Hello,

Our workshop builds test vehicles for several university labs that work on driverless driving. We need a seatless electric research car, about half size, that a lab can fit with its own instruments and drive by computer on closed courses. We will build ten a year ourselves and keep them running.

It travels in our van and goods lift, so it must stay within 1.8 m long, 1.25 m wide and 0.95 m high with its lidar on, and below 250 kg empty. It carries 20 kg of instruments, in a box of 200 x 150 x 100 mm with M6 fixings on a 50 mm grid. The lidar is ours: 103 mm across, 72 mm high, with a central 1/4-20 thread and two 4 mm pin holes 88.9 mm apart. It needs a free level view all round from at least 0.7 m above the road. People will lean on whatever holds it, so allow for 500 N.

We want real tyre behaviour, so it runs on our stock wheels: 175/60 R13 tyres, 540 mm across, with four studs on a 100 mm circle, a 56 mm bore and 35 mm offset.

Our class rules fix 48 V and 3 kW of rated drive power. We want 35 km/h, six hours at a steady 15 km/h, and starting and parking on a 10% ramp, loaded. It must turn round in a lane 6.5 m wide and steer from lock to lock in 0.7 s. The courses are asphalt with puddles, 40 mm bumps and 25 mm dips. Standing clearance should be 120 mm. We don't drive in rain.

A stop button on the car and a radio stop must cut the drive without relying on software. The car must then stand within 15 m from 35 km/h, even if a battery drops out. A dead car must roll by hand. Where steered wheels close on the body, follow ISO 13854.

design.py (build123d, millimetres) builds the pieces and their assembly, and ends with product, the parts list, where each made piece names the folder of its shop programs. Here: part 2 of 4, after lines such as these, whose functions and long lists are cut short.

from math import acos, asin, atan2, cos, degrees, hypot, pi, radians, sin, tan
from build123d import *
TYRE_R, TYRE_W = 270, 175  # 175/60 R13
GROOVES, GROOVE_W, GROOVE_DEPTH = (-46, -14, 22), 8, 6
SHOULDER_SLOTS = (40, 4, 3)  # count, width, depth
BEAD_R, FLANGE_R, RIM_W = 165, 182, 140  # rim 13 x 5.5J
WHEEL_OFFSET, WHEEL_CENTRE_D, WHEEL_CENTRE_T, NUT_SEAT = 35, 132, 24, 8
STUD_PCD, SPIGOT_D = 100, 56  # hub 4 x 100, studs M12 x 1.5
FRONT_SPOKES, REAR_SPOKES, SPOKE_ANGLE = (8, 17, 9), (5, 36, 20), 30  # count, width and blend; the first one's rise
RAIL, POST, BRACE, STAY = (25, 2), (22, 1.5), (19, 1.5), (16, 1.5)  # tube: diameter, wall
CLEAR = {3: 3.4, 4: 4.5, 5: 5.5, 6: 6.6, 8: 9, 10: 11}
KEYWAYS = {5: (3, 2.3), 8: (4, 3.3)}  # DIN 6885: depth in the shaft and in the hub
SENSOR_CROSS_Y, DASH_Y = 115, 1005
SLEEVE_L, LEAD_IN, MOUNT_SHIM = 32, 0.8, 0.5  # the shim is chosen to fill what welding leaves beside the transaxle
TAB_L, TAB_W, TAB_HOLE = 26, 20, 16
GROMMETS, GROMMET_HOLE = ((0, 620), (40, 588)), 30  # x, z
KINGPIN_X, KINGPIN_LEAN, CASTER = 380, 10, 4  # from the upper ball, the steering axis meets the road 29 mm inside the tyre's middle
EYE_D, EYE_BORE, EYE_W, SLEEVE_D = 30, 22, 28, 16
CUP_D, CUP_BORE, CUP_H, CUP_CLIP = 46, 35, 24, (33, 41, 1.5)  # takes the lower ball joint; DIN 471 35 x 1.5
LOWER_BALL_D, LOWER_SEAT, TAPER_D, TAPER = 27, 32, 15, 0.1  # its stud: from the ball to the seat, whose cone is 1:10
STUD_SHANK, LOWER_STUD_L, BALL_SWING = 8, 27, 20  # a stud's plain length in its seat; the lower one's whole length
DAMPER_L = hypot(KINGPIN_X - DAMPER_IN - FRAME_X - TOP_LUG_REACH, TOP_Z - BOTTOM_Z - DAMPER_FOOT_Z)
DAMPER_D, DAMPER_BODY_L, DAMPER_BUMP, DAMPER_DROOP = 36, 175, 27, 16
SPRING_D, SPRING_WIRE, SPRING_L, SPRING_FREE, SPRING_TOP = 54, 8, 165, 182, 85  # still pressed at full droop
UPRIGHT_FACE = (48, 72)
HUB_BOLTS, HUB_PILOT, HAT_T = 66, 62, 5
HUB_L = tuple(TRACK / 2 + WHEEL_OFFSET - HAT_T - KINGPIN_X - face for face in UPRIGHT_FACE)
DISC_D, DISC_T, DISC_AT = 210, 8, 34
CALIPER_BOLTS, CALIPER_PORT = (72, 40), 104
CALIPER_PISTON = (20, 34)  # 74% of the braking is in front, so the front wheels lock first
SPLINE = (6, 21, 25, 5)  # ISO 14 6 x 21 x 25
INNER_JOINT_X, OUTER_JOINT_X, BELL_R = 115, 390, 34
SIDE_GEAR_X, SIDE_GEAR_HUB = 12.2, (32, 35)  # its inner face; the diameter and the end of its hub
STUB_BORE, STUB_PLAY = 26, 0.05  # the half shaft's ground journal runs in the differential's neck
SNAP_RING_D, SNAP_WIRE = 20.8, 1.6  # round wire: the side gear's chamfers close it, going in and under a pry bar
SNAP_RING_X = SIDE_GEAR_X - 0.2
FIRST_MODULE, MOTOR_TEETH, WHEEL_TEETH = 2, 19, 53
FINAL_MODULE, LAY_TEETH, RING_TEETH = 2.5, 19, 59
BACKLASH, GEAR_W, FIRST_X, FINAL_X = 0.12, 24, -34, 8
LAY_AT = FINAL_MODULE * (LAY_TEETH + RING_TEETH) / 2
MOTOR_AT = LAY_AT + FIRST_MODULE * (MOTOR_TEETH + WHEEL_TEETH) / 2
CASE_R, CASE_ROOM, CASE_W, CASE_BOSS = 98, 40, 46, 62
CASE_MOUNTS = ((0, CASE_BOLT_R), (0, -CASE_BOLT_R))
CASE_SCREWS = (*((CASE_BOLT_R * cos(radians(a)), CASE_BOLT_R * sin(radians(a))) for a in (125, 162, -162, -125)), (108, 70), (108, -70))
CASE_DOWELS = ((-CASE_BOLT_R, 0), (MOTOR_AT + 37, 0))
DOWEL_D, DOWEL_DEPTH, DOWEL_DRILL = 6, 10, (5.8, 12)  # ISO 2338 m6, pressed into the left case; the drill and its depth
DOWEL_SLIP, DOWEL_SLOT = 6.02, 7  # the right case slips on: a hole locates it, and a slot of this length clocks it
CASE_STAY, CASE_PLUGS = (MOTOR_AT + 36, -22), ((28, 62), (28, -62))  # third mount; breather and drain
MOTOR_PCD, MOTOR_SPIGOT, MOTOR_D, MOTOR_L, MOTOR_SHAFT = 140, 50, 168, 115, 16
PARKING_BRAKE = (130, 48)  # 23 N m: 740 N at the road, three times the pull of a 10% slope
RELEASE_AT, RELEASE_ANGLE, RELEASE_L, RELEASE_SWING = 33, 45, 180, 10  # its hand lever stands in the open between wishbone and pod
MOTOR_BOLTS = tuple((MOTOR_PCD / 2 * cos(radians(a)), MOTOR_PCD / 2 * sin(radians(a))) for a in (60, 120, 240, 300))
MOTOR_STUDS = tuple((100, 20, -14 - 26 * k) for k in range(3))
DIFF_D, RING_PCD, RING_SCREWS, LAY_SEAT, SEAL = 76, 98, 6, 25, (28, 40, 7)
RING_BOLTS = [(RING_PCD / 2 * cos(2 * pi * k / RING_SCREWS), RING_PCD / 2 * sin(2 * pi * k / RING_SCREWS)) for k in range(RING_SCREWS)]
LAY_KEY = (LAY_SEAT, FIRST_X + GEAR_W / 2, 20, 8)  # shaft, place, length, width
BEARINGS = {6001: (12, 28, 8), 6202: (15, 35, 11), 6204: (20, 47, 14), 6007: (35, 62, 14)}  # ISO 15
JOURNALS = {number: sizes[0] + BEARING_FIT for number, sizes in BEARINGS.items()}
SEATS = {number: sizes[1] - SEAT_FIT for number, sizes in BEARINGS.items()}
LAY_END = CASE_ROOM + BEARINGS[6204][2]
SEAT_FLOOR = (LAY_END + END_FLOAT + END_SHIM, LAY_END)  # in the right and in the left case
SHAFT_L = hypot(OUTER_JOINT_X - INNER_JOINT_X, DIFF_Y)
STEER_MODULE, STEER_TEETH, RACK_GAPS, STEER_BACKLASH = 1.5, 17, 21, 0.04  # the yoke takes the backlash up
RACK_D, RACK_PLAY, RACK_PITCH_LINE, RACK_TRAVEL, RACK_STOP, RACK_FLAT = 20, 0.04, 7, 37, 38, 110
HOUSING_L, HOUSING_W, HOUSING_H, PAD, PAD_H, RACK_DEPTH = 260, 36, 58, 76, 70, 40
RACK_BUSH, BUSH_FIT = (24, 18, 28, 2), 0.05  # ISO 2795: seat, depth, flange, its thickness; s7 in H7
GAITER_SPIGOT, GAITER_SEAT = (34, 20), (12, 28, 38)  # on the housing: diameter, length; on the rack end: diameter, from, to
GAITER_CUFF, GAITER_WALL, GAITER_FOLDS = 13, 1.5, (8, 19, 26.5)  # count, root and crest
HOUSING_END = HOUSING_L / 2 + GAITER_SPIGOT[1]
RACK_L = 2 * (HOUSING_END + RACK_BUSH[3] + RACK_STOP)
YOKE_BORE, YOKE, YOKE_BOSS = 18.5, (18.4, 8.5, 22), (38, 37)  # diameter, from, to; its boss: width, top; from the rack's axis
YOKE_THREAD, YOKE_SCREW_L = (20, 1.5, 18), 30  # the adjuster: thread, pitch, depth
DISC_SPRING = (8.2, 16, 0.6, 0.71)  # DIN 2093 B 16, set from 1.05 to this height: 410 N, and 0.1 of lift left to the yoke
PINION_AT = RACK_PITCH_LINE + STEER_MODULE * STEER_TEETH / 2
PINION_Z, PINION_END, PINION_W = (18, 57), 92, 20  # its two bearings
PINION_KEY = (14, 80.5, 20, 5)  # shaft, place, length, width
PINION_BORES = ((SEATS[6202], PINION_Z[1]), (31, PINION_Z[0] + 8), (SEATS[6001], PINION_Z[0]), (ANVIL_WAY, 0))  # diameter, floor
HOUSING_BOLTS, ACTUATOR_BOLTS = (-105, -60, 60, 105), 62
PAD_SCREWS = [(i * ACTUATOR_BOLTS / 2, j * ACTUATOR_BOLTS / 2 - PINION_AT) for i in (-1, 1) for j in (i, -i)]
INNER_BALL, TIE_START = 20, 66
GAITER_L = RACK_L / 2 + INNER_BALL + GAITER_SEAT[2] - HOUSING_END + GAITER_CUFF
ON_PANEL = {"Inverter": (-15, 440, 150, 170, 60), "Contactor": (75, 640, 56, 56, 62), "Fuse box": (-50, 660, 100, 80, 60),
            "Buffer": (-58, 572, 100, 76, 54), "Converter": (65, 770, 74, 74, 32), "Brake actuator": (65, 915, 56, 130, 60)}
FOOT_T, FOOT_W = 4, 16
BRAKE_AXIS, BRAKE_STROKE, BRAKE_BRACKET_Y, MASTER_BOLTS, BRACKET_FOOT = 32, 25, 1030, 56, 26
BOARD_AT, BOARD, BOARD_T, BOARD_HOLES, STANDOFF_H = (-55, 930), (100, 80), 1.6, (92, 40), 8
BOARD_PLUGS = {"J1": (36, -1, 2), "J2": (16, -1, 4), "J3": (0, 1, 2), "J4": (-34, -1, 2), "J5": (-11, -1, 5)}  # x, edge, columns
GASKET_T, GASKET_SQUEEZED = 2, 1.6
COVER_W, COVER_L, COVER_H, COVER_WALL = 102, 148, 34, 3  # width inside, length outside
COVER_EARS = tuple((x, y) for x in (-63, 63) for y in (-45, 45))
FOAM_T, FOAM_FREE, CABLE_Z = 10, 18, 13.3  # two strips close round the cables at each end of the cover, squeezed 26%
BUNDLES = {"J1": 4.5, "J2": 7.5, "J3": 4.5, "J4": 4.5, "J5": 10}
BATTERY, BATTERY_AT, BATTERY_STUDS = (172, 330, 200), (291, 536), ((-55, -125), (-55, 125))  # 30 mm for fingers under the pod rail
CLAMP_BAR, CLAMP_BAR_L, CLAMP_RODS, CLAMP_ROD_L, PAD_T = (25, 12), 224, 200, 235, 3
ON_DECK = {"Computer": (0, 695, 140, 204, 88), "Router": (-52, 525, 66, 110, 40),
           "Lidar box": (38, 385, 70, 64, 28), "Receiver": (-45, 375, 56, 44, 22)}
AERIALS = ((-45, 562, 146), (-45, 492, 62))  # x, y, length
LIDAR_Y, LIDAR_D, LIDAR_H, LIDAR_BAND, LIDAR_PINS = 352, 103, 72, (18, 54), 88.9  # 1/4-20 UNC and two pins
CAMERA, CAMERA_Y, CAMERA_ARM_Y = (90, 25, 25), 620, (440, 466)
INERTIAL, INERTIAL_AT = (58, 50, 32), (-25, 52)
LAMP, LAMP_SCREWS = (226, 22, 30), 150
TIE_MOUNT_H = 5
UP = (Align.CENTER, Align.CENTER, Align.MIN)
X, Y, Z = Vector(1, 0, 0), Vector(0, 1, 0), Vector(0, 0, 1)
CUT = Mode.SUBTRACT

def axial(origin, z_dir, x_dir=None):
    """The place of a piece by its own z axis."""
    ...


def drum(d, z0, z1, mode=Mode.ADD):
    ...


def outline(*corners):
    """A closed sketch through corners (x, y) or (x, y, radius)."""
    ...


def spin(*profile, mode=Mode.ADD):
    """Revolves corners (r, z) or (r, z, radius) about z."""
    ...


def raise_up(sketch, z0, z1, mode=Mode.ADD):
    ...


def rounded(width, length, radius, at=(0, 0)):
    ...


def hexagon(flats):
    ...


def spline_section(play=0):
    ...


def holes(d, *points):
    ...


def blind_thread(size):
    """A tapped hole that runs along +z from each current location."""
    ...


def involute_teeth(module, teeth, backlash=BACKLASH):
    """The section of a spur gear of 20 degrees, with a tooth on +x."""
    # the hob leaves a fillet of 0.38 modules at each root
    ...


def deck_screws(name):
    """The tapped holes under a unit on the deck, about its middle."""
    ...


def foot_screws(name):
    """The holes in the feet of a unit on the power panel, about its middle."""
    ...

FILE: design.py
def make_lower_joint_housing():
    """Pressed in from below, so that the car's weight draws its flange against the cup."""
    r, h, groove = CUP_BORE / 2, CUP_H / 2, CUP_CLIP[0] / 2
    with BuildPart() as housing:
        spin((0, -h - 5), (r - 4, -h - 5), (r - 2, -h - 3), (r + 3, -h - 3), (r + 3, -h), (r + 0.03, -h), (r + 0.03, h - 3), (r - 0.1, h - 0.1),
             (groove, h - 0.1), (groove, h + CUP_CLIP[2]), (r - 0.1, h + CUP_CLIP[2]), (r - 0.1, h + 3), (r - 0.6, h + 4), (0, h + 4))
        Sphere(LOWER_BALL_D / 2 + 0.04, mode=CUT)
        spin((0, 7), (10.2, 7), (13.5, h + 4), (0, h + 4), mode=CUT)
    return housing.part


def make_lower_joint_stud():
    cone_end, end = LOWER_SEAT + STUD_SHANK, LOWER_SEAT + LOWER_STUD_L
    with BuildPart() as stud:
        Sphere(LOWER_BALL_D / 2)
        spin((0, 0), (7, 0), (7, LOWER_SEAT - 4), ((TAPER_D + 2 * TAPER) / 2, LOWER_SEAT - 2), ((TAPER_D - STUD_SHANK * TAPER) / 2, cone_end),
             (6, cone_end), (6, end - 1), (5, end), (0, end))
    return stud.part


def make_lower_joint_boot():
    low, high = CUP_H / 2 + 4, LOWER_SEAT - 5
    with BuildPart() as boot:
        spin((14.5, low), (16.5, low), (16.5, high - 4, 4), (9, high), (7, high), (7, high - 2), (8.5, high - 2), (14.5, high - 5, 3))
    return boot.part


def damper_eye():
    with Locations(axial((0, 0, 0), Y)):
        Cylinder(13, 20)
        Cylinder(11, SLEEVE_L - 5)
        Cylinder(SLEEVE_D / 2 + 0.6, SLEEVE_L - 0.4)
        Cylinder((SLEEVE_D + 0.1) / 2, SLEEVE_L, mode=CUT)


PISTON = DAMPER_BODY_L - 15 - DAMPER_DROOP  # from the top eye to the piston's underside


def make_damper_body():
    with BuildPart() as body:
        spin((0, 9), (9, 9), (9, 20), (DAMPER_D / 2, 28), (DAMPER_D / 2, DAMPER_BODY_L, 2), (0, DAMPER_BODY_L))
        damper_eye()
        drum(30.1, 45, PISTON + DAMPER_DROOP, CUT)
        drum(12.1, 45, DAMPER_BODY_L, CUT)
    return body.part


def make_damper_rod():
    seat, buffer = DAMPER_L - SPRING_TOP - SPRING_L, DAMPER_L - DAMPER_BODY_L - DAMPER_BUMP
    with BuildPart() as rod:
        spin((0, 9), (9, 9), (9, seat - 10), (SPRING_D / 2, seat - 4), (SPRING_D / 2, seat), (18.5, seat), (18.5, seat + 6), (15, seat + 6),
             (12, buffer), (0, buffer))  # spring seat and bump buffer
        drum(12, seat, DAMPER_L - PISTON)
        drum(30, DAMPER_L - PISTON, DAMPER_L - PISTON + 14)
        damper_eye()
    return rod.part


def make_preload_ring():
    with BuildPart() as ring:
        drum(SPRING_D - 2, -9, 0)
        holes(DAMPER_D, (0, 0))
        with PolarLocations(SPRING_D / 2 - 1, 6):
            holes(5, (0, 0))
    return ring.part


# ---------------------------------------------------------------- Wheels, hubs and brakes

def make_tyre():
    bead, wide, (count, width, depth) = RIM_W / 2, TYRE_W / 2, SHOULDER_SLOTS
    with BuildPart() as slot:
        extrude(Plane.XZ * outline((TYRE_R, wide - 42), (TYRE_R - 3 - depth, wide - 40), (TYRE_R - 7 - depth, wide - 18), (TYRE_R - 20, wide - 5), (TYRE_R, wide - 5)),
                width / 2, both=True)
    with BuildPart() as tyre:
        with BuildSketch(Plane.XZ):
            with BuildLine():
                for s in (-1, 1):
                    Polyline((FLANGE_R + 1, s * bead), (BEAD_R, s * bead), (BEAD_R, s * (bead - 12)), (FLANGE_R + 1, s * (bead - 11)))
                    Line((FLANGE_R + 1, s * bead), (FLANGE_R + 4, s * (bead + 10)))
                    ThreePointArc((FLANGE_R + 4, s * (bead + 10)), (TYRE_R - 50, s * wide), (TYRE_R - 26, s * (wide - 4)))
                    ThreePointArc((TYRE_R - 26, s * (wide - 4)), (TYRE_R - 11, s * (wide - 14)), (TYRE_R - 4, s * (wide - 30)))
                    ThreePointArc((FLANGE_R + 1, s * (bead - 11)), (TYRE_R - 48, s * (wide - 7)), (TYRE_R - 15, s * (wide - 28)))
                ThreePointArc((TYRE_R - 4, wide - 30), (TYRE_R, 0), (TYRE_R - 4, 30 - wide))
                ThreePointArc((TYRE_R - 15, wide - 28), (TYRE_R - 12, 0), (TYRE_R - 15, 28 - wide))
            make_face()
            with Locations(*[(TYRE_R, z) for z in GROOVES]):
                Rectangle(2 * GROOVE_DEPTH + 2, GROOVE_W, mode=CUT)
        revolve(axis=Axis.Z)
        with PolarLocations(0, count):
            add(slot.part, mode=CUT)
    return tyre.part


def wheel(count, width, blend):
    bead, face = RIM_W / 2, WHEEL_OFFSET + WHEEL_CENTRE_T
    with BuildSketch() as windows:
        Circle(BEAD_R - 9)
        Circle(WHEEL_CENTRE_D / 2 + 3, mode=CUT)
        with PolarLocations(BEAD_R / 2, count, 90 - SPOKE_ANGLE):
            Rectangle(BEAD_R, width, mode=CUT)
        fillet(windows.vertices(), blend)
    with BuildPart() as spokes:
        spin((50, face - 18), (BEAD_R - 8, bead - 19), (BEAD_R - 2, bead - 17), (BEAD_R - 2, bead + 3), (110, bead + 1, 150), (50, face - 1))
        raise_up(windows.sketch, 0, RIM_W, CUT)
    with BuildPart() as rim:
        spin((FLANGE_R, bead + 10, 3), (FLANGE_R, bead), (BEAD_R, bead), (BEAD_R, 48), (BEAD_R - 18, 40), (BEAD_R - 18, 10), (BEAD_R - 5, -5),
             (BEAD_R, -48), (BEAD_R, -bead), (FLANGE_R, -bead), (FLANGE_R, -bead - 8, 3), (FLANGE_R - 8, -bead - 8), (BEAD_R - 5, -bead - 3),
             (BEAD_R - 10, -7), (BEAD_R - 23, 8), (BEAD_R - 23, 43), (BEAD_R - 6, 52), (BEAD_R - 4, bead + 4), (FLANGE_R - 9, bead + 10))
        spin((0, WHEEL_OFFSET), (WHEEL_CENTRE_D / 2 + 2, WHEEL_OFFSET), (WHEEL_CENTRE_D / 2 - 2, face, 3), (0, face))
        add(spokes.part)
        drum(SPIGOT_D + 0.1, WHEEL_OFFSET, face, CUT)
        with PolarLocations(STUD_PCD / 2, 4):
            holes(14, (0, 0))
            drum(29, WHEEL_OFFSET + NUT_SEAT + 6, face + 20, CUT)
            with Locations((0, 0, WHEEL_OFFSET + NUT_SEAT)):
                Cone(7, 7 + 6 * tan(radians(30)), 6, align=UP, mode=CUT)
        with Locations(Rot(0, 0, 45) * Pos(BEAD_R - 14, 0, 46) * Rot(0, -25, 0)):
            drum(9, 0, 32)  # valve
    return rim.part


def make_front_wheel():
    return wheel(*FRONT_SPOKES)


def make_rear_wheel():
    return wheel(*REAR_SPOKES)


def make_centre_cap():
    r = SPIGOT_D / 2
    with BuildPart() as cap:
        spin((0, 4), (r - 2, 4), (r - 2, -7), (r - 0.6, -7), (r + 0.09, -6), (r + 0.09, 0), (r + 3, 0), (r + 1, 6, 3), (0, 7))
    return cap.part


def make_wheel_nut():
    with BuildPart() as nut:
        Cone(7, 7 + 6 * tan(radians(30)), 6, align=UP)
        raise_up(hexagon(19), 6, 23)
        spin((0, 23), (9, 23), (9, 29, 5), (0, 29))
        drum(12, 0, 24, CUT)
    return nut.part


def hub_carrier(length):
    raise_up(rounded(HUB_BOLTS + 22, HUB_BOLTS + 22, 11), 0, 12)
    drum(HUB_PILOT, -8, 0)
    drum(72, 12, length - 20)
    with GridLocations(HUB_BOLTS, HUB_BOLTS, 2, 2):
        holes(10, (0, 0))


def make_hub_carrier():
    with BuildPart() as carrier:
        hub_carrier(HUB_L[0])
        holes(46, (0, 0))
    return carrier.part


def make_front_hub_carrier():
    with BuildPart() as carrier:
        hub_carrier(HUB_L[1])
        drum(46, 0, HUB_L[1], CUT)
        drum(55, -6.5, 0, CUT)  # under the cap that closes its inner end
    return carrier.part


def hub_flange(start, length):
    spin((0, start), (22.95, start), (22.95, length - 19.9), (29, length - 19.9), (34, length - 9), (63, length - 9), (63, length),
         (SPIGOT_D / 2, length), (SPIGOT_D / 2, length + 14), (SPIGOT_D / 2 - 1, length + 15), (0, length + 15))
    drum(44, length - 4, length + 15, CUT)
    with PolarLocations(STUD_PCD / 2, 4):
        drum(12, length, length + 33)


def make_hub_flange():
    with BuildPart() as hub:
        hub_flange(-8, HUB_L[0])
        raise_up(spline_section(), -8, HUB_L[0], CUT)
    return hub.part


def make_front_hub_flange():
    with BuildPart() as hub:
        hub_flange(-5, HUB_L[1])
        spin((20, -5), (26.5, -5, 3), (26.5, -0.05), (20, -0.05))  # the spindle's end is rolled over the inner rings and preloads them
    return hub.part


def brake_disc(depth):
    with BuildPart() as disc:
        spin((SPIGOT_D / 2 + 0.1, 0), (65, 0), (65, -depth), (DISC_D / 2, -depth), (DISC_D / 2, DISC_T - depth),
             (70, DISC_T - depth), (70, HAT_T, 2), (SPIGOT_D / 2 + 0.1, HAT_T))
        with PolarLocations(STUD_PCD / 2, 4):
            holes(12.5, (0, 0))
    return disc.part


def make_brake_disc():
    return brake_disc(HUB_L[0] - DISC_AT)


def make_front_brake_disc():
    return brake_disc(HUB_L[1] - DISC_AT)


def brake_caliper(piston):
    (ear_x, ear_y), disc = CALIPER_BOLTS, DISC_AT
    with BuildPart() as caliper:
        raise_up(rounded(52, 76, 16, (102, 0)), 10, disc + DISC_T + 16)
        raise_up(rounded(24, 2 * ear_y + 22, 10, (ear_x + 1, 0)), 0, 14)
        with Locations((CALIPER_PORT - 6, 0)):
            drum(piston + 12, 2, 12)  # piston housing
        drum(130, 0, 14, CUT)  # passes over the hub's flange
        drum(DISC_D + 6, disc - 4, disc + DISC_T + 4, CUT)
        raise_up(rounded(26, 54, 8, (90, 0)), disc - 4, disc - 0.3)  # pads
        raise_up(rounded(26, 54, 8, (90, 0)), disc + DISC_T + 0.3, disc + DISC_T + 4)
        with Locations((ear_x, ear_y), (ear_x, -ear_y)):
            drum(10, 0, 14, CUT)
        raise_up(Pos(CALIPER_PORT, 0) * hexagon(13), -10, 2)  # hose union M10 x 1
        with Locations((CALIPER_PORT + 10, 24), (CALIPER_PORT + 10, -24)):
            drum(7, 0, 10)  # bleed nipples
    return caliper.part


def make_rear_brake_caliper():
    return brake_caliper(CALIPER_PISTON[0])


def make_brake_caliper():
    return brake_caliper(CALIPER_PISTON[1])


# ---------------------------------------------------------------- Half shafts

def bell():
    Sphere(BELL_R)
    drum(80, -22, 14, Mode.INTERSECT)
    drum(52, -16, 14, CUT)
    with Locations(axial((0, 0, 0), X)):
        drum(12.1, -31, 31, CUT)


def make_inner_joint():
    ring, nose, floor, half = SNAP_RING_X - INNER_JOINT_X, SNAP_RING_D / 2, SNAP_RING_D / 2 - SNAP_WIRE, SNAP_WIRE / 2 + 0.1
    journal, shoulder, r = SIDE_GEAR_HUB[1] + 0.5 - INNER_JOINT_X, LAY_END + 0.5 - INNER_JOINT_X, (STUB_BORE - STUB_PLAY) / 2
    with BuildPart() as joint:
        bell()
        drum(42, CASE_BOSS + 2 - INNER_JOINT_X, -20)
        spin((0, journal), (r - 0.4, journal), (r, journal + 0.8), (r, shoulder), (SEAL[0] / 2 - 0.5, shoulder), (SEAL[0] / 2, shoulder + 1.2),
             (SEAL[0] / 2, -20), (0, -20))  # journal and the seal's land
        raise_up(spline_section(0.06), ring + half, journal)
        spin((nose, ring + half), (nose + 3, ring + half), (nose + 3, ring + half + 3), mode=CUT)  # the spline's lead-in
        spin((0, ring - 4), (nose - 1, ring - 4), (nose, ring - 3), (nose, ring - half), (floor, ring - half), (floor, ring + half), (0, ring + half))
    return joint.part


def make_snap_ring():
    with BuildPart() as ring:
        with BuildSketch(Plane.XZ):
            with Locations((SNAP_RING_D / 2, 0)):
                Circle(SNAP_WIRE / 2)
        revolve(axis=Axis.Z, revolution_arc=325)
    return ring.part


HUB_BACK = KINGPIN_X + UPRIGHT_FACE[0] - OUTER_JOINT_X


def make_outer_joint():
    with BuildPart() as joint:
        bell()
        drum(42, 8 - HUB_BACK, -20)
        raise_up(spline_section(0.06), 8 - HUB_BACK - HUB_L[0], -20)
        drum(16, -HUB_BACK - HUB_L[0] - 16, -20)
    return joint.part


def make_joint_cross():
    with BuildPart() as cross:
        Box(18, 23.8, 16)
        with Locations(axial((0, 0, 0), X)):
            drum(12, -30.9, 30.9)
        with Locations(axial((0, 0, 0), Y)):
            drum(12, -20, 20)
    return cross.part


def fork():
    extrude(Plane.XZ * outline((-10, -10, 9), (10, -10, 9), (10, 24), (-10, 24)), 20, both=True)
    Box(30, 24, 28, mode=CUT)
    with Locations(axial((0, 0, 0), Y)):
        drum(12.1, -21, 21, CUT)


def make_shaft_sleeve():
    with BuildPart() as sleeve:
        fork()
        drum(31, 18, 140)
        raise_up(spline_section(), 70, 140, CUT)
    return sleeve.part


def make_shaft_bar():
    with BuildPart() as bar:
        fork()
        spin((0, 18), (15.5, 18), (15.5, 70), (12.5, 76), (12.5, SHAFT_L - 155), (0, SHAFT_L - 155))
        raise_up(spline_section(0.1), 100, SHAFT_L - 82)
    return bar.part


def make_joint_boot():
    folds = [(32, 25), (25, 31), (30, 37), (22, 43), (26, 49), (18, 56), (18, 64)]
    with BuildPart() as boot:
        spin((0, 8), (BELL_R + 2, 8), (BELL_R + 1, 16), *folds, (0, 64))
        spin((0, 8), (28, 8), *[(r - 2.5, z) for r, z in folds], (0, 64), mode=CUT)
        Sphere(BELL_R + 0.2, mode=CUT)
    return boot.part


# ---------------------------------------------------------------- Transaxle and motor

def case_outline():
    with BuildSketch() as sketch:
        Circle(CASE_R)
        add(outline((0, -CASE_R), (40, -CASE_R, 100), (MOTOR_AT + 48, -72, 12), (MOTOR_AT + 48, 72, 12), (40, CASE_R, 100), (0, CASE_R)))
    return sketch.sketch


def case_room():
    with BuildSketch() as sketch:
        for x, radius in ((0, 80), (LAY_AT, 59), (MOTOR_AT, 28)):
            with Locations((x, 0)):
                Circle(radius)
        fillet([v for v in sketch.vertices() if abs(v.Y) > 1], 12)
    return sketch.sketch


def case_boss(motor_side):
    if motor_side:
        half = [(-40, -40, 39), (MOTOR_AT - 46, -40, 12), (MOTOR_AT - 46, -70, 11), (MOTOR_AT + 45, -70, 11)]
    else:
        half = [(-45, -22, 30), (15, -74, 12), (42, -74, 12), (LAY_AT + 36, -30, 28)]
    return outline(*half, *[(x, -y, r) for x, y, r in half[::-1]])


def case_half(motor_side):
    raise_up(case_outline(), 0, CASE_W)
    raise_up(case_boss(motor_side), CASE_W, CASE_BOSS)
    raise_up(case_room(), 0, CASE_ROOM, CUT)
    for x, seat in ((0, SEATS[6007]), (LAY_AT, SEATS[6204])):
        with Locations((x, 0)):
            drum(seat, 0, SEAT_FLOOR[motor_side], CUT)
            drum(seat - 10, 0, SEAT_FLOOR[motor_side] + 1, CUT)  # clears the inner ring
    holes(SEAL[1], (0, 0))
    holes(CLEAR[8], *CASE_MOUNTS, *[(MOTOR_AT + x, y) for x, y in MOTOR_BOLTS])
    with Locations(*CASE_DOWELS):
        drum(DOWEL_DRILL[0], 0, DOWEL_DRILL[1], CUT)


def dowel_slot():
    """It lies along the line between the dowels, so their distance may scatter."""
    with BuildSketch() as sketch:
        with Locations(CASE_DOWELS[1]):
            SlotOverall(DOWEL_SLOT, DOWEL_SLIP)
    return sketch.sketch


def make_left_case():
    with BuildPart() as case:
        case_half(True)
        holes(MOTOR_SPIGOT, (MOTOR_AT, 0))
        with Locations(*CASE_DOWELS):
            drum(DOWEL_D, 0, DOWEL_DEPTH, CUT)
        with Locations(*CASE_SCREWS):
            blind_thread(6)
    return case.part


def make_right_case():
    with BuildPart() as case:
        case_half(False)
        with Locations(CASE_DOWELS[0]):
            drum(DOWEL_SLIP, 0, DOWEL_DEPTH, CUT)
        raise_up(dowel_slot(), 0, DOWEL_DEPTH, CUT)
        holes(CLEAR[6], *CASE_SCREWS)
        holes(10, *CASE_PLUGS)  # M10 x 1
        with Locations(axial((*CASE_STAY, CASE_W), -Z)):
            blind_thread(8)
    return case.part


def keyed_gear(module, teeth, bore, key=0):
    with BuildPart() as gear:
        raise_up(involute_teeth(module, teeth), 0, GEAR_W)
        spin((0, 0), (bore / 2 + 0.5, 0), (bore / 2, 0.5), (bore / 2, GEAR_W - 0.5), (bore / 2 + 0.5, GEAR_W), (0, GEAR_W), mode=CUT)
        if key:
            Box(bore / 2 + KEYWAYS[key][1], key, GEAR_W, align=(Align.MIN, Align.CENTER, Align.MIN), mode=CUT)  # DIN 6885
    return gear.part


def make_motor_pinion():
    return keyed_gear(FIRST_MODULE, MOTOR_TEETH, MOTOR_SHAFT, 5)


def make_lay_gear():
    return keyed_gear(FIRST_MODULE, WHEEL_TEETH, LAY_SEAT, 8)


def make_ring_gear():
    with BuildPart() as gear:
        add(keyed_gear(FINAL_MODULE, RING_TEETH, DIFF_D))
        holes(8, *RING_BOLTS)
    return gear.part


def keyway(shaft, z, length, width):
    """A DIN 6885 keyway on the +x side of a shaft."""
    with BuildSketch(Plane.YZ.offset(shaft / 2 - KEYWAYS[width][0])) as slot:
        with Locations((0, z)):
            SlotOverall(length, width, rotation=90)
    extrude(slot.sketch, 10, dir=X, mode=CUT)


LAY_STEPS = ((JOURNALS[6204], -LAY_END, -CASE_ROOM), (LAY_SEAT, -CASE_ROOM, FIRST_X + GEAR_W), (32, FIRST_X + GEAR_W, FINAL_X - 1),
             (FINAL_MODULE * (LAY_TEETH + 2), FINAL_X - 1, FINAL_X + GEAR_W + 1), (26, FINAL_X + GEAR_W + 1, CASE_ROOM),
             (JOURNALS[6204], CASE_ROOM, LAY_END))
LAY_GROOVE = (23.9, FIRST_X - 1.3, FIRST_X)  # DIN 471 25 x 1.2
PINION_STEPS = ((JOURNALS[6001], PINION_Z[0], PINION_Z[0] + 8), (16, PINION_Z[0] + 8, RACK_DEPTH - PINION_W / 2),
                (STEER_MODULE * (STEER_TEETH + 2), RACK_DEPTH - PINION_W / 2, RACK_DEPTH + PINION_W / 2),
                (19, RACK_DEPTH + PINION_W / 2, PINION_Z[1]), (JOURNALS[6202], PINION_Z[1], PINION_Z[1] + 12),
                (PINION_KEY[0], PINION_Z[1] + 12, PINION_END))


def pinion_shaft(steps, module, teeth, backlash=BACKLASH):
    """A stepped shaft (diameter, from, to) with teeth on its largest step."""
    with BuildPart() as shaft:
        for step in steps:
            if step == max(steps):
                raise_up(involute_teeth(module, teeth, backlash), *step[1:])
            else:
                drum(*step)
        ends = shaft.edges().group_by(Axis.Z)
        chamfer(ends[0] + ends[-1], 0.8)
    return shaft.part


def make_lay_shaft():
    with BuildPart() as shaft:
        add(pinion_shaft(LAY_STEPS, FINAL_MODULE, LAY_TEETH))
        drum(30, *LAY_GROOVE[1:], CUT)
        drum(*LAY_GROOVE)
        keyway(*LAY_KEY)
    return shaft.part


def make_differential_case():
    with BuildPart() as case:
        half = [(STUB_BORE / 2, LAY_END), (17, LAY_END), (JOURNALS[6007] / 2, LAY_END - 1), (JOURNALS[6007] / 2, CASE_ROOM), (21, CASE_ROOM), (21, 36),
                (DIFF_D / 2 - 0.02, 35)]
        spin(*half, *[(r, -z) for r, z in half[::-1]])
        drum(RING_PCD + 18, 0, FINAL_X)
        drum(62, -28, 28, CUT)
        drum(SIDE_GEAR_HUB[0], -SIDE_GEAR_HUB[1] - 0.3, SIDE_GEAR_HUB[1] + 0.3, CUT)
        holes(8.4, *RING_BOLTS)
    return case.part


def make_differential_spider():
    with BuildPart() as spider:
        half = [(0, 30), (6, 30), (6, 27), (15, 27), (18.5, 24), (12, 16), (6, 16)]  # cross pin and two bevel pinions
        spin(*half, *[(r, -z) for r, z in half[::-1]])
    return spider.part


def make_side_gear():
    hub, end, bore = (SIDE_GEAR_HUB[0] - STUB_PLAY) / 2, SIDE_GEAR_HUB[1], SPLINE[1] / 2
    with BuildPart() as gear:
        spin((bore, SIDE_GEAR_X + 1), (bore + 1, SIDE_GEAR_X), (15.8, SIDE_GEAR_X), (23.8, 18.7), (22, 27.9), (hub, 27.9), (hub, end),
             (bore + 1.2, end), (bore, end - 2.5))  # both ends of the bore are ramps for the snap ring
        raise_up(spline_section(), 0, end, CUT)
    return gear.part


def make_motor_stator():
    with BuildPart() as stator:
        spin((0, -MOTOR_L), (MOTOR_D / 2, -MOTOR_L, 8), (MOTOR_D / 2, 0, 3), (MOTOR_SPIGOT / 2 - 0.03, 0), (MOTOR_SPIGOT / 2 - 0.03, 4),
             (23.4, 4), (23.4, 6.7), (MOTOR_SPIGOT / 2 - 0.03, 6.7), (MOTOR_SPIGOT / 2 - 0.03, 9), (MOTOR_SPIGOT / 2 - 1, 10), (0, 10))
        with Locations((0, 0, -MOTOR_L / 2)):
            with PolarLocations(MOTOR_D / 2, 20, 30, 315):
                Box(10, 9, MOTOR_L - 44, mode=CUT)  # cooling ribs
        with Locations((94, 0, -40)):
            Box(36, 40, 76)  # terminal block
        with Locations(*[axial(at, Y) for at in MOTOR_STUDS]):
            add(terminal(6))
        sockets("Motor stator")
        drum(101, 20 - MOTOR_L, -20, CUT)
        holes(20.1, (0, 0))
        with Locations(*MOTOR_BOLTS):
            drum(8, -16, 0, CUT)
    return stator.part


MOTOR_SHOULDER = CASE_BOSS + FIRST_X


def make_motor_rotor():
    end = MOTOR_SHOULDER + GEAR_W
    with BuildPart() as rotor:
        spin((0, -MOTOR_L - 35), (10, -MOTOR_L - 35), (10, MOTOR_SHOULDER), (8, MOTOR_SHOULDER), (8, end), (7.6, end), (7.6, end + 1.1),
             (8, end + 1.1), (8, end + 3), (7.2, end + 4), (0, end + 4))
        drum(100, 20.2 - MOTOR_L, -20.2)
        keyway(MOTOR_SHAFT, MOTOR_SHOULDER + GEAR_W / 2, 20, 5)
    return rotor.part


ON_BRAKE = Rot(0, 0, RELEASE_ANGLE) * Pos(0, 0, -RELEASE_AT)  # the release lever's pivot


def make_parking_brake():
    r, length = PARKING_BRAKE[0] / 2, PARKING_BRAKE[1]
    with BuildPart() as brake:
        spin((0, -length), (r, -length, 6), (r, -18), (r - 3, -18), (r - 3, -7), (r, -7), (r, 0), (10.2, 0), (10.2, -37), (0, -37))
        with Locations(*[ON_BRAKE * axial((0, 0, 0), way) for way in (Y, -Y)]):
            drum(6.1, r - 8.1, r, CUT)
    return brake.part


def make_release_lever():
    """Pulled outward, it lifts the parking brake's armature and latches, so that a dead car can be pushed."""
    r = PARKING_BRAKE[0] / 2
    with BuildPart() as lever:
        with BuildSketch():
            Circle(r + 7)
            Circle(r + 3, mode=CUT)
            with Locations((-7, 0)):
                Rectangle(2 * r, 3 * r, align=(Align.MAX, Align.CENTER), mode=CUT)
        extrude(amount=7, both=True)
        with Locations(*[axial((0, 0, 0), way) for way in (Y, -Y)]):
            drum(6, r - 8, r + 5)
        with Locations(axial((0, 0, 0), X)):
            drum(8, r + 5, RELEASE_L)
        with Locations((RELEASE_L, 0)):
            Sphere(11)
    return lever.part


def make_shaft_seal():
    bore, outside, width = SEAL  # DIN 3760, 0.2 over its seat
    with BuildPart() as seal:
        spin((bore / 2 + 1, 0), (outside / 2 + 0.1, 0), (outside / 2 + 0.1, width - 0.6), (outside / 2 - 0.5, width), (outside / 2 - 1.5, width),
             (outside / 2 - 1.5, 2), (bore / 2 + 2.5, 2), (bore / 2 + 2.5, width - 1), (bore / 2 + 1, width - 1), (bore / 2, width - 2.5))
    return seal.part


def make_motor_o_ring():
    with BuildPart() as ring:
        Torus(24, 1)
    return ring.part


def make_drain_plug():
    with BuildPart() as plug:
        drum(10, -10, 0)
        drum(14, 0, 3)
        raise_up(hexagon(5), -2, 3, CUT)
    return plug.part


def make_breather():
    with BuildPart() as plug:
        drum(10, -10, 0)
        raise_up(hexagon(14), 0, 6)
        spin((0, 6), (6, 6), (6, 13, 2), (0, 13))
        drum(3, -10, 10, CUT)
    return plug.part


# ---------------------------------------------------------------- Steering

def housing_outline(length=HOUSING_L):
    bar, top, low = HOUSING_W / 2, PAD / 2 - PINION_AT, -PAD / 2 - PINION_AT
    right = [(PAD / 2, low, 7), (PAD / 2, -bar, 11), (length / 2, -bar), (length / 2, top), (YOKE_BOSS[0] / 2, top, 11), (YOKE_BOSS[0] / 2, YOKE_BOSS[1], 2)]
    return outline(*right, *[(-x, *rest) for x, *rest in right[::-1]])


def make_steering_housing():
    with BuildPart() as housing:
        raise_up(housing_outline(), 0, PAD_H)
        with Locations(*[(s * (PAD + HOUSING_L) / 2, 0, HOUSING_H) for s in (-1, 1)]):
            Box(HOUSING_L, 2 * PAD, PAD_H, align=UP, mode=CUT)
        with Locations((0, -PINION_AT)):
            for bore, floor in PINION_BORES:
                drum(bore, floor, PAD_H, CUT)
        with Locations(*[axial((*at, PAD_H), -Z) for at in PAD_SCREWS]):
            blind_thread(6)
        with Locations(axial((0, 0, RACK_DEPTH), X)):
            for s in (-1, 1):
                drum(GAITER_SPIGOT[0], *sorted((s * HOUSING_L / 2, s * HOUSING_END)))
            Cylinder(RACK_BUSH[0] / 2, 2 * HOUSING_END, mode=CUT)
        with Locations(axial((0, YOKE_BOSS[1], RACK_DEPTH), -Y)):
            drum(YOKE_BORE, 0, YOKE_BOSS[1], CUT)
            drum(YOKE_THREAD[0], 0, YOKE_THREAD[2], CUT)  # M20 x 1.5
        with Locations(*[(x, 0) for x in HOUSING_BOLTS]):
            blind_thread(8)
    return housing.part


def make_steering_pinion():
    with BuildPart() as pinion:
        add(pinion_shaft(PINION_STEPS, STEER_MODULE, STEER_TEETH, STEER_BACKLASH))
        keyway(*PINION_KEY)
    return pinion.part

def make_steering_rack():
    m, slope = STEER_MODULE, tan(radians(20))
    half = pi * m / 4 + STEER_BACKLASH / 2
    tip, root = (half + m * slope, -RACK_PITCH_LINE - m), (half - 1.25 * m * slope, -RACK_PITCH_LINE + 1.25 * m)
    with BuildPart() as rack:
        Cylinder((RACK_D - RACK_PLAY) / 2, RACK_L, rotation=(0, 90, 0))
        chamfer(rack.edges().filter_by(GeomType.CIRCLE), 0.8)
        with BuildSketch():
            with Locations((0, tip[1])):
                Rectangle(RACK_FLAT, 5, align=(Align.CENTER, Align.MAX))
            with Locations((0, YOKE[1])):
                Rectangle(RACK_FLAT, 5, align=(Align.CENTER, Align.MIN))
            with GridLocations(pi * m, 0, RACK_GAPS, 1):
                Polygon((-tip[0], tip[1]), tip, root, (-root[0], root[1]), align=None)
        extrude(amount=RACK_D, both=True, mode=CUT)
        with Locations(*[axial((s * RACK_L / 2, 0, 0), X * -s) for s in (-1, 1)]):
            blind_thread(12)
    return rack.part


def make_rack_bush():
    seat, depth, flange, thick = RACK_BUSH
    with BuildPart() as bush:
        spin((RACK_D / 2 + 0.03, thick), (flange / 2, thick), (flange / 2, 0), ((seat + BUSH_FIT) / 2, 0), ((seat + BUSH_FIT) / 2, 1.2 - depth),
             (seat / 2 - 0.6, -depth), (RACK_D / 2 + 0.03, -depth))
    return bush.part


def make_rack_yoke():
    """Bears on the flat of the rack's back: it presses the rack into mesh and keeps it from rolling."""
    with BuildPart() as yoke:
        drum(*YOKE)
        chamfer(yoke.edges().sort_by(Axis.Z)[0], 0.5)
    return yoke.part


def make_yoke_spring():
    bore, outside, t, height = DISC_SPRING
    with BuildPart() as spring:
        spin((outside / 2, 0), (outside / 2, t), (bore / 2, height), (bore / 2, height - t))
    return spring.part


def make_yoke_screw():
    r, length = YOKE_THREAD[0] / 2, YOKE_SCREW_L
    with BuildPart() as screw:
        spin((0, 0), (r - 2.5, 0), (r, 2.5), (r, length - 1), (r - 1, length), (0, length))
        raise_up(hexagon(10), length - 10, length, CUT)
    return screw.part


def make_rack_gaiter():
    (count, root, crest), neck, start, end = GAITER_FOLDS, GAITER_SEAT[2] - GAITER_SEAT[1], GAITER_CUFF + 1, GAITER_L - 19
    big, small = GAITER_SPIGOT[0] / 2 + GAITER_WALL, GAITER_SEAT[0] / 2 + GAITER_WALL
    skin = [(big, 0), (big, GAITER_CUFF), *[((root, crest)[k % 2], start + (end - start) * k / (2 * count)) for k in range(1, 2 * count + 1)],
            (small, GAITER_L - neck), (small, GAITER_L)]
    with BuildPart() as gaiter:
        spin(*skin, *[(r - GAITER_WALL, z) for r, z in skin[::-1]])
        with Locations((0, 0, GAITER_L - neck / 2)):
            Torus(small + 0.4, 1)  # the spring ring that holds the small cuff, and lets the rod turn when toe is set
    return gaiter.part


def make_gaiter_clamp():
    bore = GAITER_SPIGOT[0] + 2 * GAITER_WALL
    with BuildPart() as clamp:
        drum(bore + 1.2, -3.5, 3.5)
        with Locations((bore / 2 + 1, 0)):
            Box(3, 6, 7)  # the ear that is crimped
        holes(bore, (0, 0))
    return clamp.part


def make_steering_actuator():
    with BuildPart() as case:
        raise_up(rounded(PAD, PAD, 7), 0, 6)
        spin((0, -2), (17.45, -2), (17.45, 0), (34, 0), (34, 30), (49, 30, 2), (49, 66, 4), (0, 66))
        drum(29, -0.05, 30, CUT)
        drum(25, -2, 0, CUT)
        with GridLocations(ACTUATOR_BOLTS, ACTUATOR_BOLTS, 2, 2):
            drum(CLEAR[6], 0, 6, CUT)
        sockets("Steering actuator")
    return case.part


def make_steering_output():
    with BuildPart() as output:
        drum(28.9, 0, 29.9)
        drum(14, 0, 24, CUT)
        Box(9.3, 5, 24, align=(Align.MIN, Align.CENTER, Align.MIN), mode=CUT)
    return output.part


def make_rack_end_socket():
    with BuildPart() as cup:
        spin((0, -INNER_BALL - 18), (5, -INNER_BALL - 18), (6, -INNER_BALL - 17), (6, -INNER_BALL), (0, -INNER_BALL))
        raise_up(hexagon(27), -INNER_BALL, -10)
        spin((0, -10), (13.5, -10), (13.5, 8, 3), (0, 8))
        Sphere(10.04, mode=CUT)
        spin((0, 4), (7.6, 4), (9.6, 8), (0, 8), mode=CUT)
    return cup.part


def make_rack_end_stud():
    seat, start, end = GAITER_SEAT
    with BuildPart() as stud:
        Sphere(10)
        spin((0, 0), (5.5, 0), (5.5, 16), (7, 22), (7, start - 2), (seat / 2, start - 0.5), (seat / 2, end + 0.5), (7, end + 2), (7, TIE_START + 24),
             (6, TIE_START + 25), (0, TIE_START + 25))
        with Locations((8, 0, end + 8), (-8, 0, end + 8)):
            Box(4, 14, 10, mode=CUT)  # spanner flats
    return stud.part


# ---------------------------------------------------------------- Brake actuation and electrics

SEALED = "Superseal 2"  # supply plugs that road spray reaches
# Sockets of the bought units, about each unit: plug, the mouth's middle, the way out
SOCKETS = {
    "Motor stator": {"sensor": ("M12 8", (100, 0, 4), Z)},
    "Steering actuator": {"power": (SEALED, (-22, 0, 72), Z), "bus": ("M8 4", (-33, -44, 48), Vector(-0.6, -0.8)), "onward": ("M8 4", (22, 0, 72), Z)},
    "Brake actuator": {"power": (SEALED, (0, -45, 66), Z), "bus": ("M8 4", (0, 0, 66), Z)},
    "Inverter": {"sensor": ("M12 8", (52, -91, 45), -Y), "bus": ("M8 4", (38, 91, 16), Y), "key": (SEALED, (5, 60, 66), Z)},
    "Contactor": {"coil": ("Micro-Fit 2x1", (0, 33, 22), Y)},
    "Fuse box": {name: (SEALED, (-36 + 18 * k, y, 66), Z)
                 for y, row in ((24, ("gauge", "charge", "steering", "brake", "converter")), (2, ("key", "", "buffer", "", "inverter"))) for k, name in enumerate(row) if name},
    "Buffer": {"power": (SEALED, (20, -10, 60), Z), "ready": (SEALED, (-38, 0, 60), Z)},
    "Converter": {"in": (SEALED, (-20, -20, 38), Z), "board": (SEALED, (-20, 20, 38), Z),
                  **{name: (SEALED, (20, 20 * k - 20, 38), Z) for k, name in enumerate(("computer", "router", "lidar"))}},
    "Computer": {"power": ("XT30", (58, -108, 16), -Y), "lidar": ("RJ45", (36, -108, 18), -Y), "router": ("RJ45", (8, -108, 18), -Y),
                 "serial": ("M8 4", (-5, -108, 56), -Y), "camera": ("USB-A", (22, -108, 70), -Y), "inertial": ("USB-A", (50, -108, 48), -Y)},
    "Router": {"net": ("RJ45", (14, -61, 18), -Y), "power": ("XT30", (39, 10, 32), X)},
    "Lidar box": {"lidar": ("M12 8", (2, -38, 17), -Y), "net": ("RJ45", (-2, 38, 16), Y), "power": ("XT30", (22, 38, 14), Y)},
    "Receiver": {"bus": ("M12 5", (0, 0, 28), Z)},
    "Inertial unit": {"data": ("M8 4", (35, 0, 18), X), "aerial": ("SMA", (10, -31, 18), -Y)},
    "Camera": {"data": ("USB-C", (30, -18.5, 10), -Y)},
}
# The room in each kind of socket: width, height (0 if it is round), depth
MOUTHS = {"XT30": (10.6, 5.6, 6.5), "Micro-Fit 2x1": (7.4, 7.4, 6.5), "RJ45": (14, 13.5, 13.5), "USB-A": (16.4, 8.4, 12.5), "USB-C": (12.6, 7, 7),
          "M8 4": (11.4, 0, 7.5), "M12 5": (15.4, 0, 9.5), "M12 8": (15.4, 0, 9.5), "SMA": (8.4, 0, 4.5), SEALED: (14.4, 13.4, 12.5)}
# Terminal studs: thread, foot
STUDS = {
    "Inverter": {"U": (6, (-55, -10, 64)), "V": (6, (-20, -10, 64)), "W": (6, (15, -10, 64)), "minus": (6, (-40, 60, 64)), "plus": (6, (50, 60, 64))},
    "Contactor": {"out": (8, (0, -15, 64)), "in": (8, (0, 15, 64))},
    "Fuse box": {"minus": (6, (-30, -24, 64)), "plus": (6, (30, -24, 64))},
    "Battery": {name: (8, (*at, BATTERY[2] + 3)) for name, at in zip(("plus", "minus"), BATTERY_STUDS)},
    "Main fuse": {"in": (8, (-26, 0, 22)), "out": (8, (26, 0, 22))},
    "Isolator body": {"in": (8, (-15, 0, 48)), "out": (8, (15, 0, 48))},
}


def socket(kind):
    width, height, depth = MOUTHS[kind]
    down = (Align.CENTER, Align.CENTER, Align.MAX)
    if height:
        Box(width + 3, height + 3, 8, align=down)
        Box(width, height, depth, align=down, mode=CUT)
        Box(width - 4, 2, depth, align=down)  # contacts
    else:
        drum(width + 3, -8, 0)
        drum(width, -depth, 0, CUT)
        drum(width / 2, -depth, -0.5)  # contacts


def terminal(thread):
    """A stud with its nut, which stands over the cable's lug."""
    with BuildPart() as stud:
        drum(2 * thread + 2, -6, 0)
        drum(thread, 0, 2 * thread)
        raise_up(hexagon(1.5 * thread + 1), 3, 3 + 0.8 * thread)
    return stud.part


def sockets(name):
    for kind, at, way in SOCKETS.get(name, {}).values():
        with Locations(axial(at, way, Y if way == X else X)):
            socket(kind)
    for thread, at in STUDS.get(name, {}).values():
        with Locations(at):
            add(terminal(thread))


def footed(name, corner=6):
    """A cased unit with two feet."""
    _, _, width, length, height = ON_PANEL[name]
    with BuildPart() as unit:
        raise_up(rounded(width, length, corner), 0, height)
        fillet(unit.edges().group_by(Axis.Z)[-1], 2)
        raise_up(rounded(width + 2 * FOOT_W, length - 16 if length > 100 else 24, 5), 0, FOOT_T)
        holes(CLEAR[5], *foot_screws(name))
        sockets(name)
    return unit.part


def boxed(name):
    """A cased unit with tapped holes in its floor."""
    _, _, width, length, height = ON_DECK[name]
    with BuildPart() as unit:
        raise_up(rounded(width, length, 4), 0, height)
        fillet(unit.edges().group_by(Axis.Z)[-1], 2)
        with Locations(*deck_screws(name)):
            drum(4, 0, 9, CUT)
        sockets(name)
    return unit.part


def make_inverter():
    return footed("Inverter", 12)


def make_contactor():
    return footed("Contactor", 24)


def make_fuse_box():
    return footed("Fuse box")


def make_buffer():
    return footed("Buffer")


def make_converter():
    return footed("Converter")


def make_brake_actuator():
    with BuildPart() as actuator:
        add(footed("Brake actuator"))
        with Locations(axial((0, ON_PANEL["Brake actuator"][3] / 2, BRAKE_AXIS), Y)):
            drum(14.1, -70, 0, CUT)
    return actuator.part


def make_brake_rod():
    with BuildPart() as rod:
        drum(14, -70, 14)
        drum(8, -2, 14, CUT)
    return rod.part


BRAKE_ROD_Y = ON_PANEL["Brake actuator"][1] + ON_PANEL["Brake actuator"][3] / 2
MASTER_PORTS = ((45, X), (85, -X))


def make_master_cylinder():
    with BuildPart() as cylinder:
        raise_up(rounded(MASTER_BOLTS + 20, 34, 15), 0, 12)
        spin((0, 0), (15, 0), (15, 105, 4), (0, 105))
        extrude(Plane.XZ.offset(-10) * rounded(24, 56, 10, (0, 62)), 14, dir=Y)
        with Locations(*[axial((0, 0, z), way) for z, way in MASTER_PORTS]):
            drum(15, 0, 24)  # unions M10 x 1
        drum(19.05, 3, 80, CUT)
        drum(12, 0, 3, CUT)
        with GridLocations(MASTER_BOLTS, 0, 2, 1):
            drum(8, 0, 12, CUT)
    return cylinder.part


def make_fluid_reservoir():
    with BuildPart() as tank:
        raise_up(rounded(44, 70, 12), 0, 34)
        fillet(tank.edges().group_by(Axis.Z)[-1], 5)
        drum(34, 34, 44)
        raise_up(rounded(38, 64, 9), 3, 29, CUT)
    return tank.part


def make_master_piston():
    with BuildPart() as piston:
        drum(19, 3, 45)
        drum(8, BRAKE_ROD_Y + 2 - BRAKE_BRACKET_Y, 3)
    return piston.part


def make_brake_tee():
    with BuildPart() as tee:
        raise_up(rounded(16, 32, 6, (0, 8)), 0, FOOT_T)
        raise_up(rounded(26, 16, 3, (0, 20)), 0, 18)
        with Locations(*[axial((0, 20, 10), way) for way in (X, -X, Z)]):
            drum(13, 0, 22)  # unions M10 x 1
        holes(CLEAR[5], (0, 0))
    return tee.part


def make_battery():
    width, length, height = BATTERY
    with BuildPart() as battery:
        raise_up(rounded(width, length, 8), 0, height)
        fillet(battery.edges().group_by(Axis.Z)[-1], 4)
        with GridLocations(0, length, 1, 2):
            with Locations((0, 0, height - 30)):
                Box(80, 24, 22, mode=CUT)  # hand holds
        sockets("Battery")
    return battery.part


def make_main_fuse():
    with BuildPart() as holder:
        raise_up(rounded(84, 32, 5), 0, 18)
        raise_up(rounded(24, 20, 3), 18, 28)
        with Locations((-12, 0), (12, 0)):
            drum(5, 0, 10, CUT)
        sockets("Main fuse")
    return holder.part


def panel_head(bezel, height):
    """The bezel and M22 barrel of a panel switch."""
    spin((0, -14), (11, -14), (11, 0), (bezel / 2, 0), (bezel / 2, height, 1.5), (0, height))


def make_switch_nut():
    with BuildPart() as nut:
        drum(29, 0, 6)
        holes(22, (0, 0))
        with PolarLocations(14.8, 8):
            holes(2.6, (0, 0))
    return nut.part


def make_stop_button_body():
    with BuildPart() as body:
        panel_head(29.5, 11)
        drum(18.3, 5, 11, CUT)
    return body.part


def make_stop_button_head():
    with BuildPart() as head:
        spin((0, 10), (9, 10), (9, 20), (20, 20, 1.5), (20, 39, 9.5), (0, 39))
    return head.part


def make_contact_block():
    with BuildPart() as block:
        raise_up(rounded(29, 29, 2), -20, -10)
        drum(22, -14, -10, CUT)
        raise_up(rounded(12, 38, 1), -45, -20)
    return block.part


def make_key_switch():
    with BuildPart() as switch:
        panel_head(30, 9)
        drum(19, 9, 11)
        extrude(Plane.YZ * outline((-4, 10), (4, 10), (4, 20), (12, 20, 5), (12, 40, 7), (-12, 40, 7), (-12, 20, 5), (-4, 20)), 1, both=True)
    return switch.part


def make_gauge():
    with BuildPart() as gauge:
        panel_head(29, 6)
        raise_up(rounded(30, 44, 3, (0, 4)), 0, 8)
        raise_up(rounded(22, 34, 1, (0, 4)), 7, 8, CUT)
        drum(19, -30, -14)
    return gauge.part


def make_charge_socket():
    with BuildPart() as inlet:
        panel_head(30, 3)
        spin((0, 3), (12, 3), (12, 16, 2), (0, 16))  # screw cap
        drum(19, -24, -14)
    return inlet.part


def make_isolator_body():
    with BuildPart() as body:
        raise_up(rounded(54, 44, 12), 0, 44)
        drum(22, -14, 0)
        drum(10, -14, -6, CUT)
        raise_up(rounded(14, 5, 1), -9, -6, CUT)
        sockets("Isolator body")
    return body.part


def make_isolator_key():
    with BuildPart() as key:
        drum(14, -18, -14)
        drum(10, -14, -6)
        raise_up(rounded(14, 5, 1), -9, -6)  # its bit holds it in while it is switched on
        raise_up(rounded(6, 20, 2), -38, -18)
    return key.part


def make_terminal_cap(thread):
    with BuildPart() as cap:
        spin((0, 3), (thread + 1.5, 3), (thread + 1, 2 * thread + 2, 2), (0, 2 * thread + 2))
        raise_up(hexagon(1.5 * thread + 0.8), 3, 3 + 0.8 * thread, CUT)  # grips the nut
        drum(thread + 1, 3, 2 * thread + 0.5, CUT)
    return cap.part


def make_controller_board():
    with BuildPart() as board:
        Box(*BOARD, BOARD_T, align=UP)
        with GridLocations(*BOARD_HOLES, 2, 2):
            holes(3.2, (0, 0))
        for x, edge, columns in BOARD_PLUGS.values():
            holes(3, *{(x + k * max(0, 1.5 * columns - 3.65), edge * (BOARD[1] / 2 - 4.6)) for k in (-1, 1)})  # the headers' pegs
    return board.part


def make_controller_cover():
    with BuildPart() as cover:
        raise_up(rounded(COVER_W + 2 * COVER_WALL, COVER_L, 2), GASKET_SQUEEZED, COVER_H)
        for x, y in COVER_EARS[2:]:
            raise_up(rounded(2 * x + 12, 16, 4, (0, y)), GASKET_SQUEEZED, COVER_H)
        with Locations(*COVER_EARS):
            drum(11, 0, GASKET_SQUEEZED)  # feet that limit the squeeze
        raise_up(rounded(COVER_W, COVER_L - 2 * FOAM_T, 1), 0, COVER_H - COVER_WALL, CUT)
        Box(COVER_W, COVER_L, 2 * CABLE_Z, align=UP, mode=CUT)
        holes(CLEAR[5], *COVER_EARS)
    return cover.part


def make_cover_gasket():
    with BuildPart() as gasket:
        raise_up(rounded(COVER_WALL + 2, COVER_L, 0.5), 0, GASKET_T)
    return gasket.part


def cable_seal(edge):
    """One of the two foam strips at an end of the cover, with a notch for each bundle."""
    with BuildPart() as strip:
        raise_up(rounded(COVER_W + 1, FOAM_FREE, 0.5, (0, -FOAM_FREE / 2)), -FOAM_T / 2, FOAM_T / 2)
        for name, (x, plug_edge, _) in BOARD_PLUGS.items():
            if plug_edge == edge:
                holes(BUNDLES[name], (x, 0))
    return strip.part


def make_rear_cable_seal():
    return cable_seal(-1)


def make_front_cable_seal():
    return cable_seal(1)


def make_computer():
    _, _, width, length, height = ON_DECK["Computer"]
    with BuildPart() as computer:
        add(boxed("Computer"))
        with Locations((0, 0, height)):
            with GridLocations(9, 0, 14, 1):
                Box(5, length - 16, 14, mode=CUT)  # cooling fins
    return computer.part


def make_router():
    x0, y0, _, _, height = ON_DECK["Router"]
    with BuildPart() as router:
        add(boxed("Router"))
        with Locations(*[(x - x0, y - y0) for x, y, _ in AERIALS]):
            drum(6.35, height, height + 7)  # SMA
    return router.part


def aerial(length):
    with BuildPart() as rod:
        spin((0, 8), (3.175, 8), (3.175, 0), (8, 0), (8, 26), (9, 28), (7, length, 4), (0, length))
    return rod.part


def make_long_aerial():
    return aerial(AERIALS[0][2])


def make_short_aerial():
    return aerial(AERIALS[1][2])


def make_lidar_box():
    return boxed("Lidar box")


def make_receiver():
    return boxed("Receiver")


def make_lidar_base():
    with BuildPart() as base:
        spin((0, 0), (LIDAR_D / 2, 0, 1), (LIDAR_D / 2, LIDAR_BAND[0]), (0, LIDAR_BAND[0]))
        with Locations(Rot(0, 0, -45) * axial((0, 0, 9), X)):
            drum(12, 45, 62)  # cable outlet
        drum(6.35, 0, 8, CUT)
        with Locations((0, LIDAR_PINS / 2), (0, -LIDAR_PINS / 2)):
            drum(4.1, 0, 6, CUT)
    return base.part


def make_lidar_window():
    with BuildPart() as window:
        spin((LIDAR_D / 2 - 4, LIDAR_BAND[0]), (LIDAR_D / 2 - 1, LIDAR_BAND[0]), (LIDAR_D / 2 - 2, LIDAR_BAND[1]), (LIDAR_D / 2 - 5, LIDAR_BAND[1]))
    return window.part


def make_lidar_cap():
    with BuildPart() as cap:
        spin((0, LIDAR_BAND[1]), (LIDAR_D / 2 - 1, LIDAR_BAND[1]), (LIDAR_D / 2 - 1, LIDAR_H, 5), (0, LIDAR_H))
    return cap.part


def make_camera():
    width, depth, height = CAMERA
    with BuildPart() as camera:
        extrude(Plane.XZ * rounded(width, height, 9, (0, height / 2)), depth / 2, both=True)
        with Locations(*[axial((x, depth / 2, height / 2), Y) for x in (-25, 0, 25)]):
            drum(11, -1.5, 0, CUT)
        drum(6.35, height - 8, height, CUT)  # 1/4-20 UNC
        sockets("Camera")
    return camera.part


INERTIAL_SCREWS = [(x, SENSOR_CROSS_Y - POST[0] / 2 - TAB_HOLE - INERTIAL_AT[1]) for x in (-18, 18)]


def make_inertial_unit():
    with BuildPart() as unit:
        raise_up(rounded(*INERTIAL[:2], 4), 0, INERTIAL[2])
        fillet(unit.edges().group_by(Axis.Z)[-1], 2)
        raise_up(rounded(INERTIAL[0] - 8, 30, 4, (0, INERTIAL[1] / 2 + 4)), 0, FOOT_T)
        holes(CLEAR[5], *INERTIAL_SCREWS)
        sockets("Inertial unit")
    return unit.part


def make_satellite_antenna():
    with BuildPart() as antenna:
        raise_up(rounded(46, 40, 8), 0, 13)
        fillet(antenna.edges().group_by(Axis.Z)[-1], 5)
    return antenna.part


def make_tail_lamp():
    width, depth, height = LAMP
    with BuildPart() as lamp:
        raise_up(rounded(width, height, 6), 0, depth)
        fillet(lamp.edges().group_by(Axis.Z)[-1], 4)
        with GridLocations(LAMP_SCREWS, 0, 2, 1):
            with Locations((0, -height / 2 - 5)):
                Box(20, 20, FOOT_T, align=UP)
            holes(CLEAR[5], (0, -height / 2 - 7))
    return lamp.part


def make_grommet(t):
    r = GROMMET_HOLE / 2
    with BuildPart() as grommet:
        spin((r - 3, -2), (r, -2), (r + 1.2, -0.5), (r + 1.2, 0), (r, 0), (r, t), (r + 3, t), (r + 3, t + 2, 1), (r - 3, t + 2))
    return grommet.part


def make_tie_mount():
    with BuildPart() as mount:
        raise_up(rounded(19, 19, 2), 0, 2)
        raise_up(rounded(10, 8, 1), 2, TIE_MOUNT_H)
        with Locations((0, 0, 2)):
            Box(5, 10, 1.6, align=UP, mode=CUT)
    return mount.part


def make_tube_plug():
    bore = RAIL[0] / 2 - RAIL[1]
    with BuildPart() as plug:
        ribs = [corner for z in (-11, -7, -3) for corner in ((bore - 1, z - 1), (bore + 0.25, z - 0.4), (bore + 0.25, z), (bore - 1, z))]
        spin((0, 2.4), (bore - 2.2, 2.4), (bore - 2.2, -12), *ribs, (bore - 1, 0), (RAIL[0] / 2, 0), (RAIL[0] / 2, 4, 2), (0, 4))
    return plug.part


# ---------------------------------------------------------------- Standard parts

def shank(d, length):
    spin((0, 0), (d / 2, 0), (d / 2, 0.6 - length), (d / 2 - 0.6, -length), (0, -length))


def make_cap_screw(d, length):
    head, key = {4: (7, 3), 5: (8.5, 4), 6: (10, 5), 6.35: (9.5, 4.76), 8: (13, 6)}[d]
    with BuildPart() as screw:
        spin((0, 0), (head / 2, 0), (head / 2, 0.9 * d), (head / 2 - 0.09 * d, d), (0, d))
        raise_up(hexagon(key), 0.45 * d, d, CUT)
        shank(d, length)
    return screw.part


def make_button_screw(d, length):
    head, key = {3: (5.7, 2), 4: (7.6, 2.5), 5: (9.5, 3), 6: (10.5, 4)}[d]
    with BuildPart() as screw:
        spin((0, 0), (head / 2, 0), (head / 2, 0.08 * d), (0.45 * head, 0.22 * d), (0.35 * head, 0.41 * d), (0.2 * head + 0.3, 0.55 * d), (0, 0.55 * d))
        raise_up(hexagon(key), 0.22 * d, d, CUT)
        shank(d, length)
    return screw.part


def make_hexagon_bolt(d, length):
    flats, height = {6: (10, 4), 8: (13, 5.3), 10: (16, 6.4)}[d]
    with BuildPart() as bolt:
        raise_up(hexagon(flats), 0, height)
        shank(d, length)
    return bolt.part


def make_nut(d, flats, height, collar=0):
    with BuildPart() as nut:
        raise_up(hexagon(flats), 0, height)
        if collar:
            spin((0, height), (0.47 * flats, height), (0.4 * flats, height + collar), (0, height + collar))
        holes(d, (0, 0))
    return nut.part


def make_axle_nut():
    with BuildPart() as nut:
        raise_up(hexagon(24), 0, 16)
        spin((0, 0), (17.25, 0), (17.25, 2.4), (11, 5), (0, 5))
        holes(16, (0, 0))
    return nut.part


def make_clinch_nut():
    with BuildPart() as nut:
        drum(11, 0, 4)
        drum(8.7, -0.9, 0)
        holes(6, (0, 0))
    return nut.part


def make_threaded_rod():
    with BuildPart() as rod:
        shank(6, CLAMP_ROD_L)
    return rod.part


def make_standoff():
    with BuildPart() as standoff:
        raise_up(hexagon(5.5), 0, STANDOFF_H)
        shank(3, 6)
        drum(3, 2, STANDOFF_H, CUT)
    return standoff.part


def make_dowel(d, length):
    with BuildPart() as dowel:
        drum(d, 0, length)
        chamfer(dowel.edges().filter_by(GeomType.CIRCLE), d / 10)
    return dowel.part


def make_key(width, height, length):
    with BuildPart() as key:
        with BuildSketch():
            SlotOverall(length, width)
        extrude(amount=height)
    return key.part


def make_circlip(groove, outside, t):
    with BuildPart() as clip:
        drum(outside, 0, t)
        holes(groove, (0, 0))
        with Locations((0, -outside / 2)):
            Box(3.5, outside / 2, 4 * t, mode=CUT)
    return clip.part


def make_shim(bore, outside, t):
    with BuildPart() as shim:
        drum(outside, 0, t)
        holes(bore + 0.1, (0, 0))
    return shim.part


def make_inner_ring(number):
    bore, outside, width = BEARINGS[number]
    with BuildPart() as ring:
        drum(bore + 0.32 * (outside - bore), 0, width)
        holes(bore, (0, 0))
    return ring.part
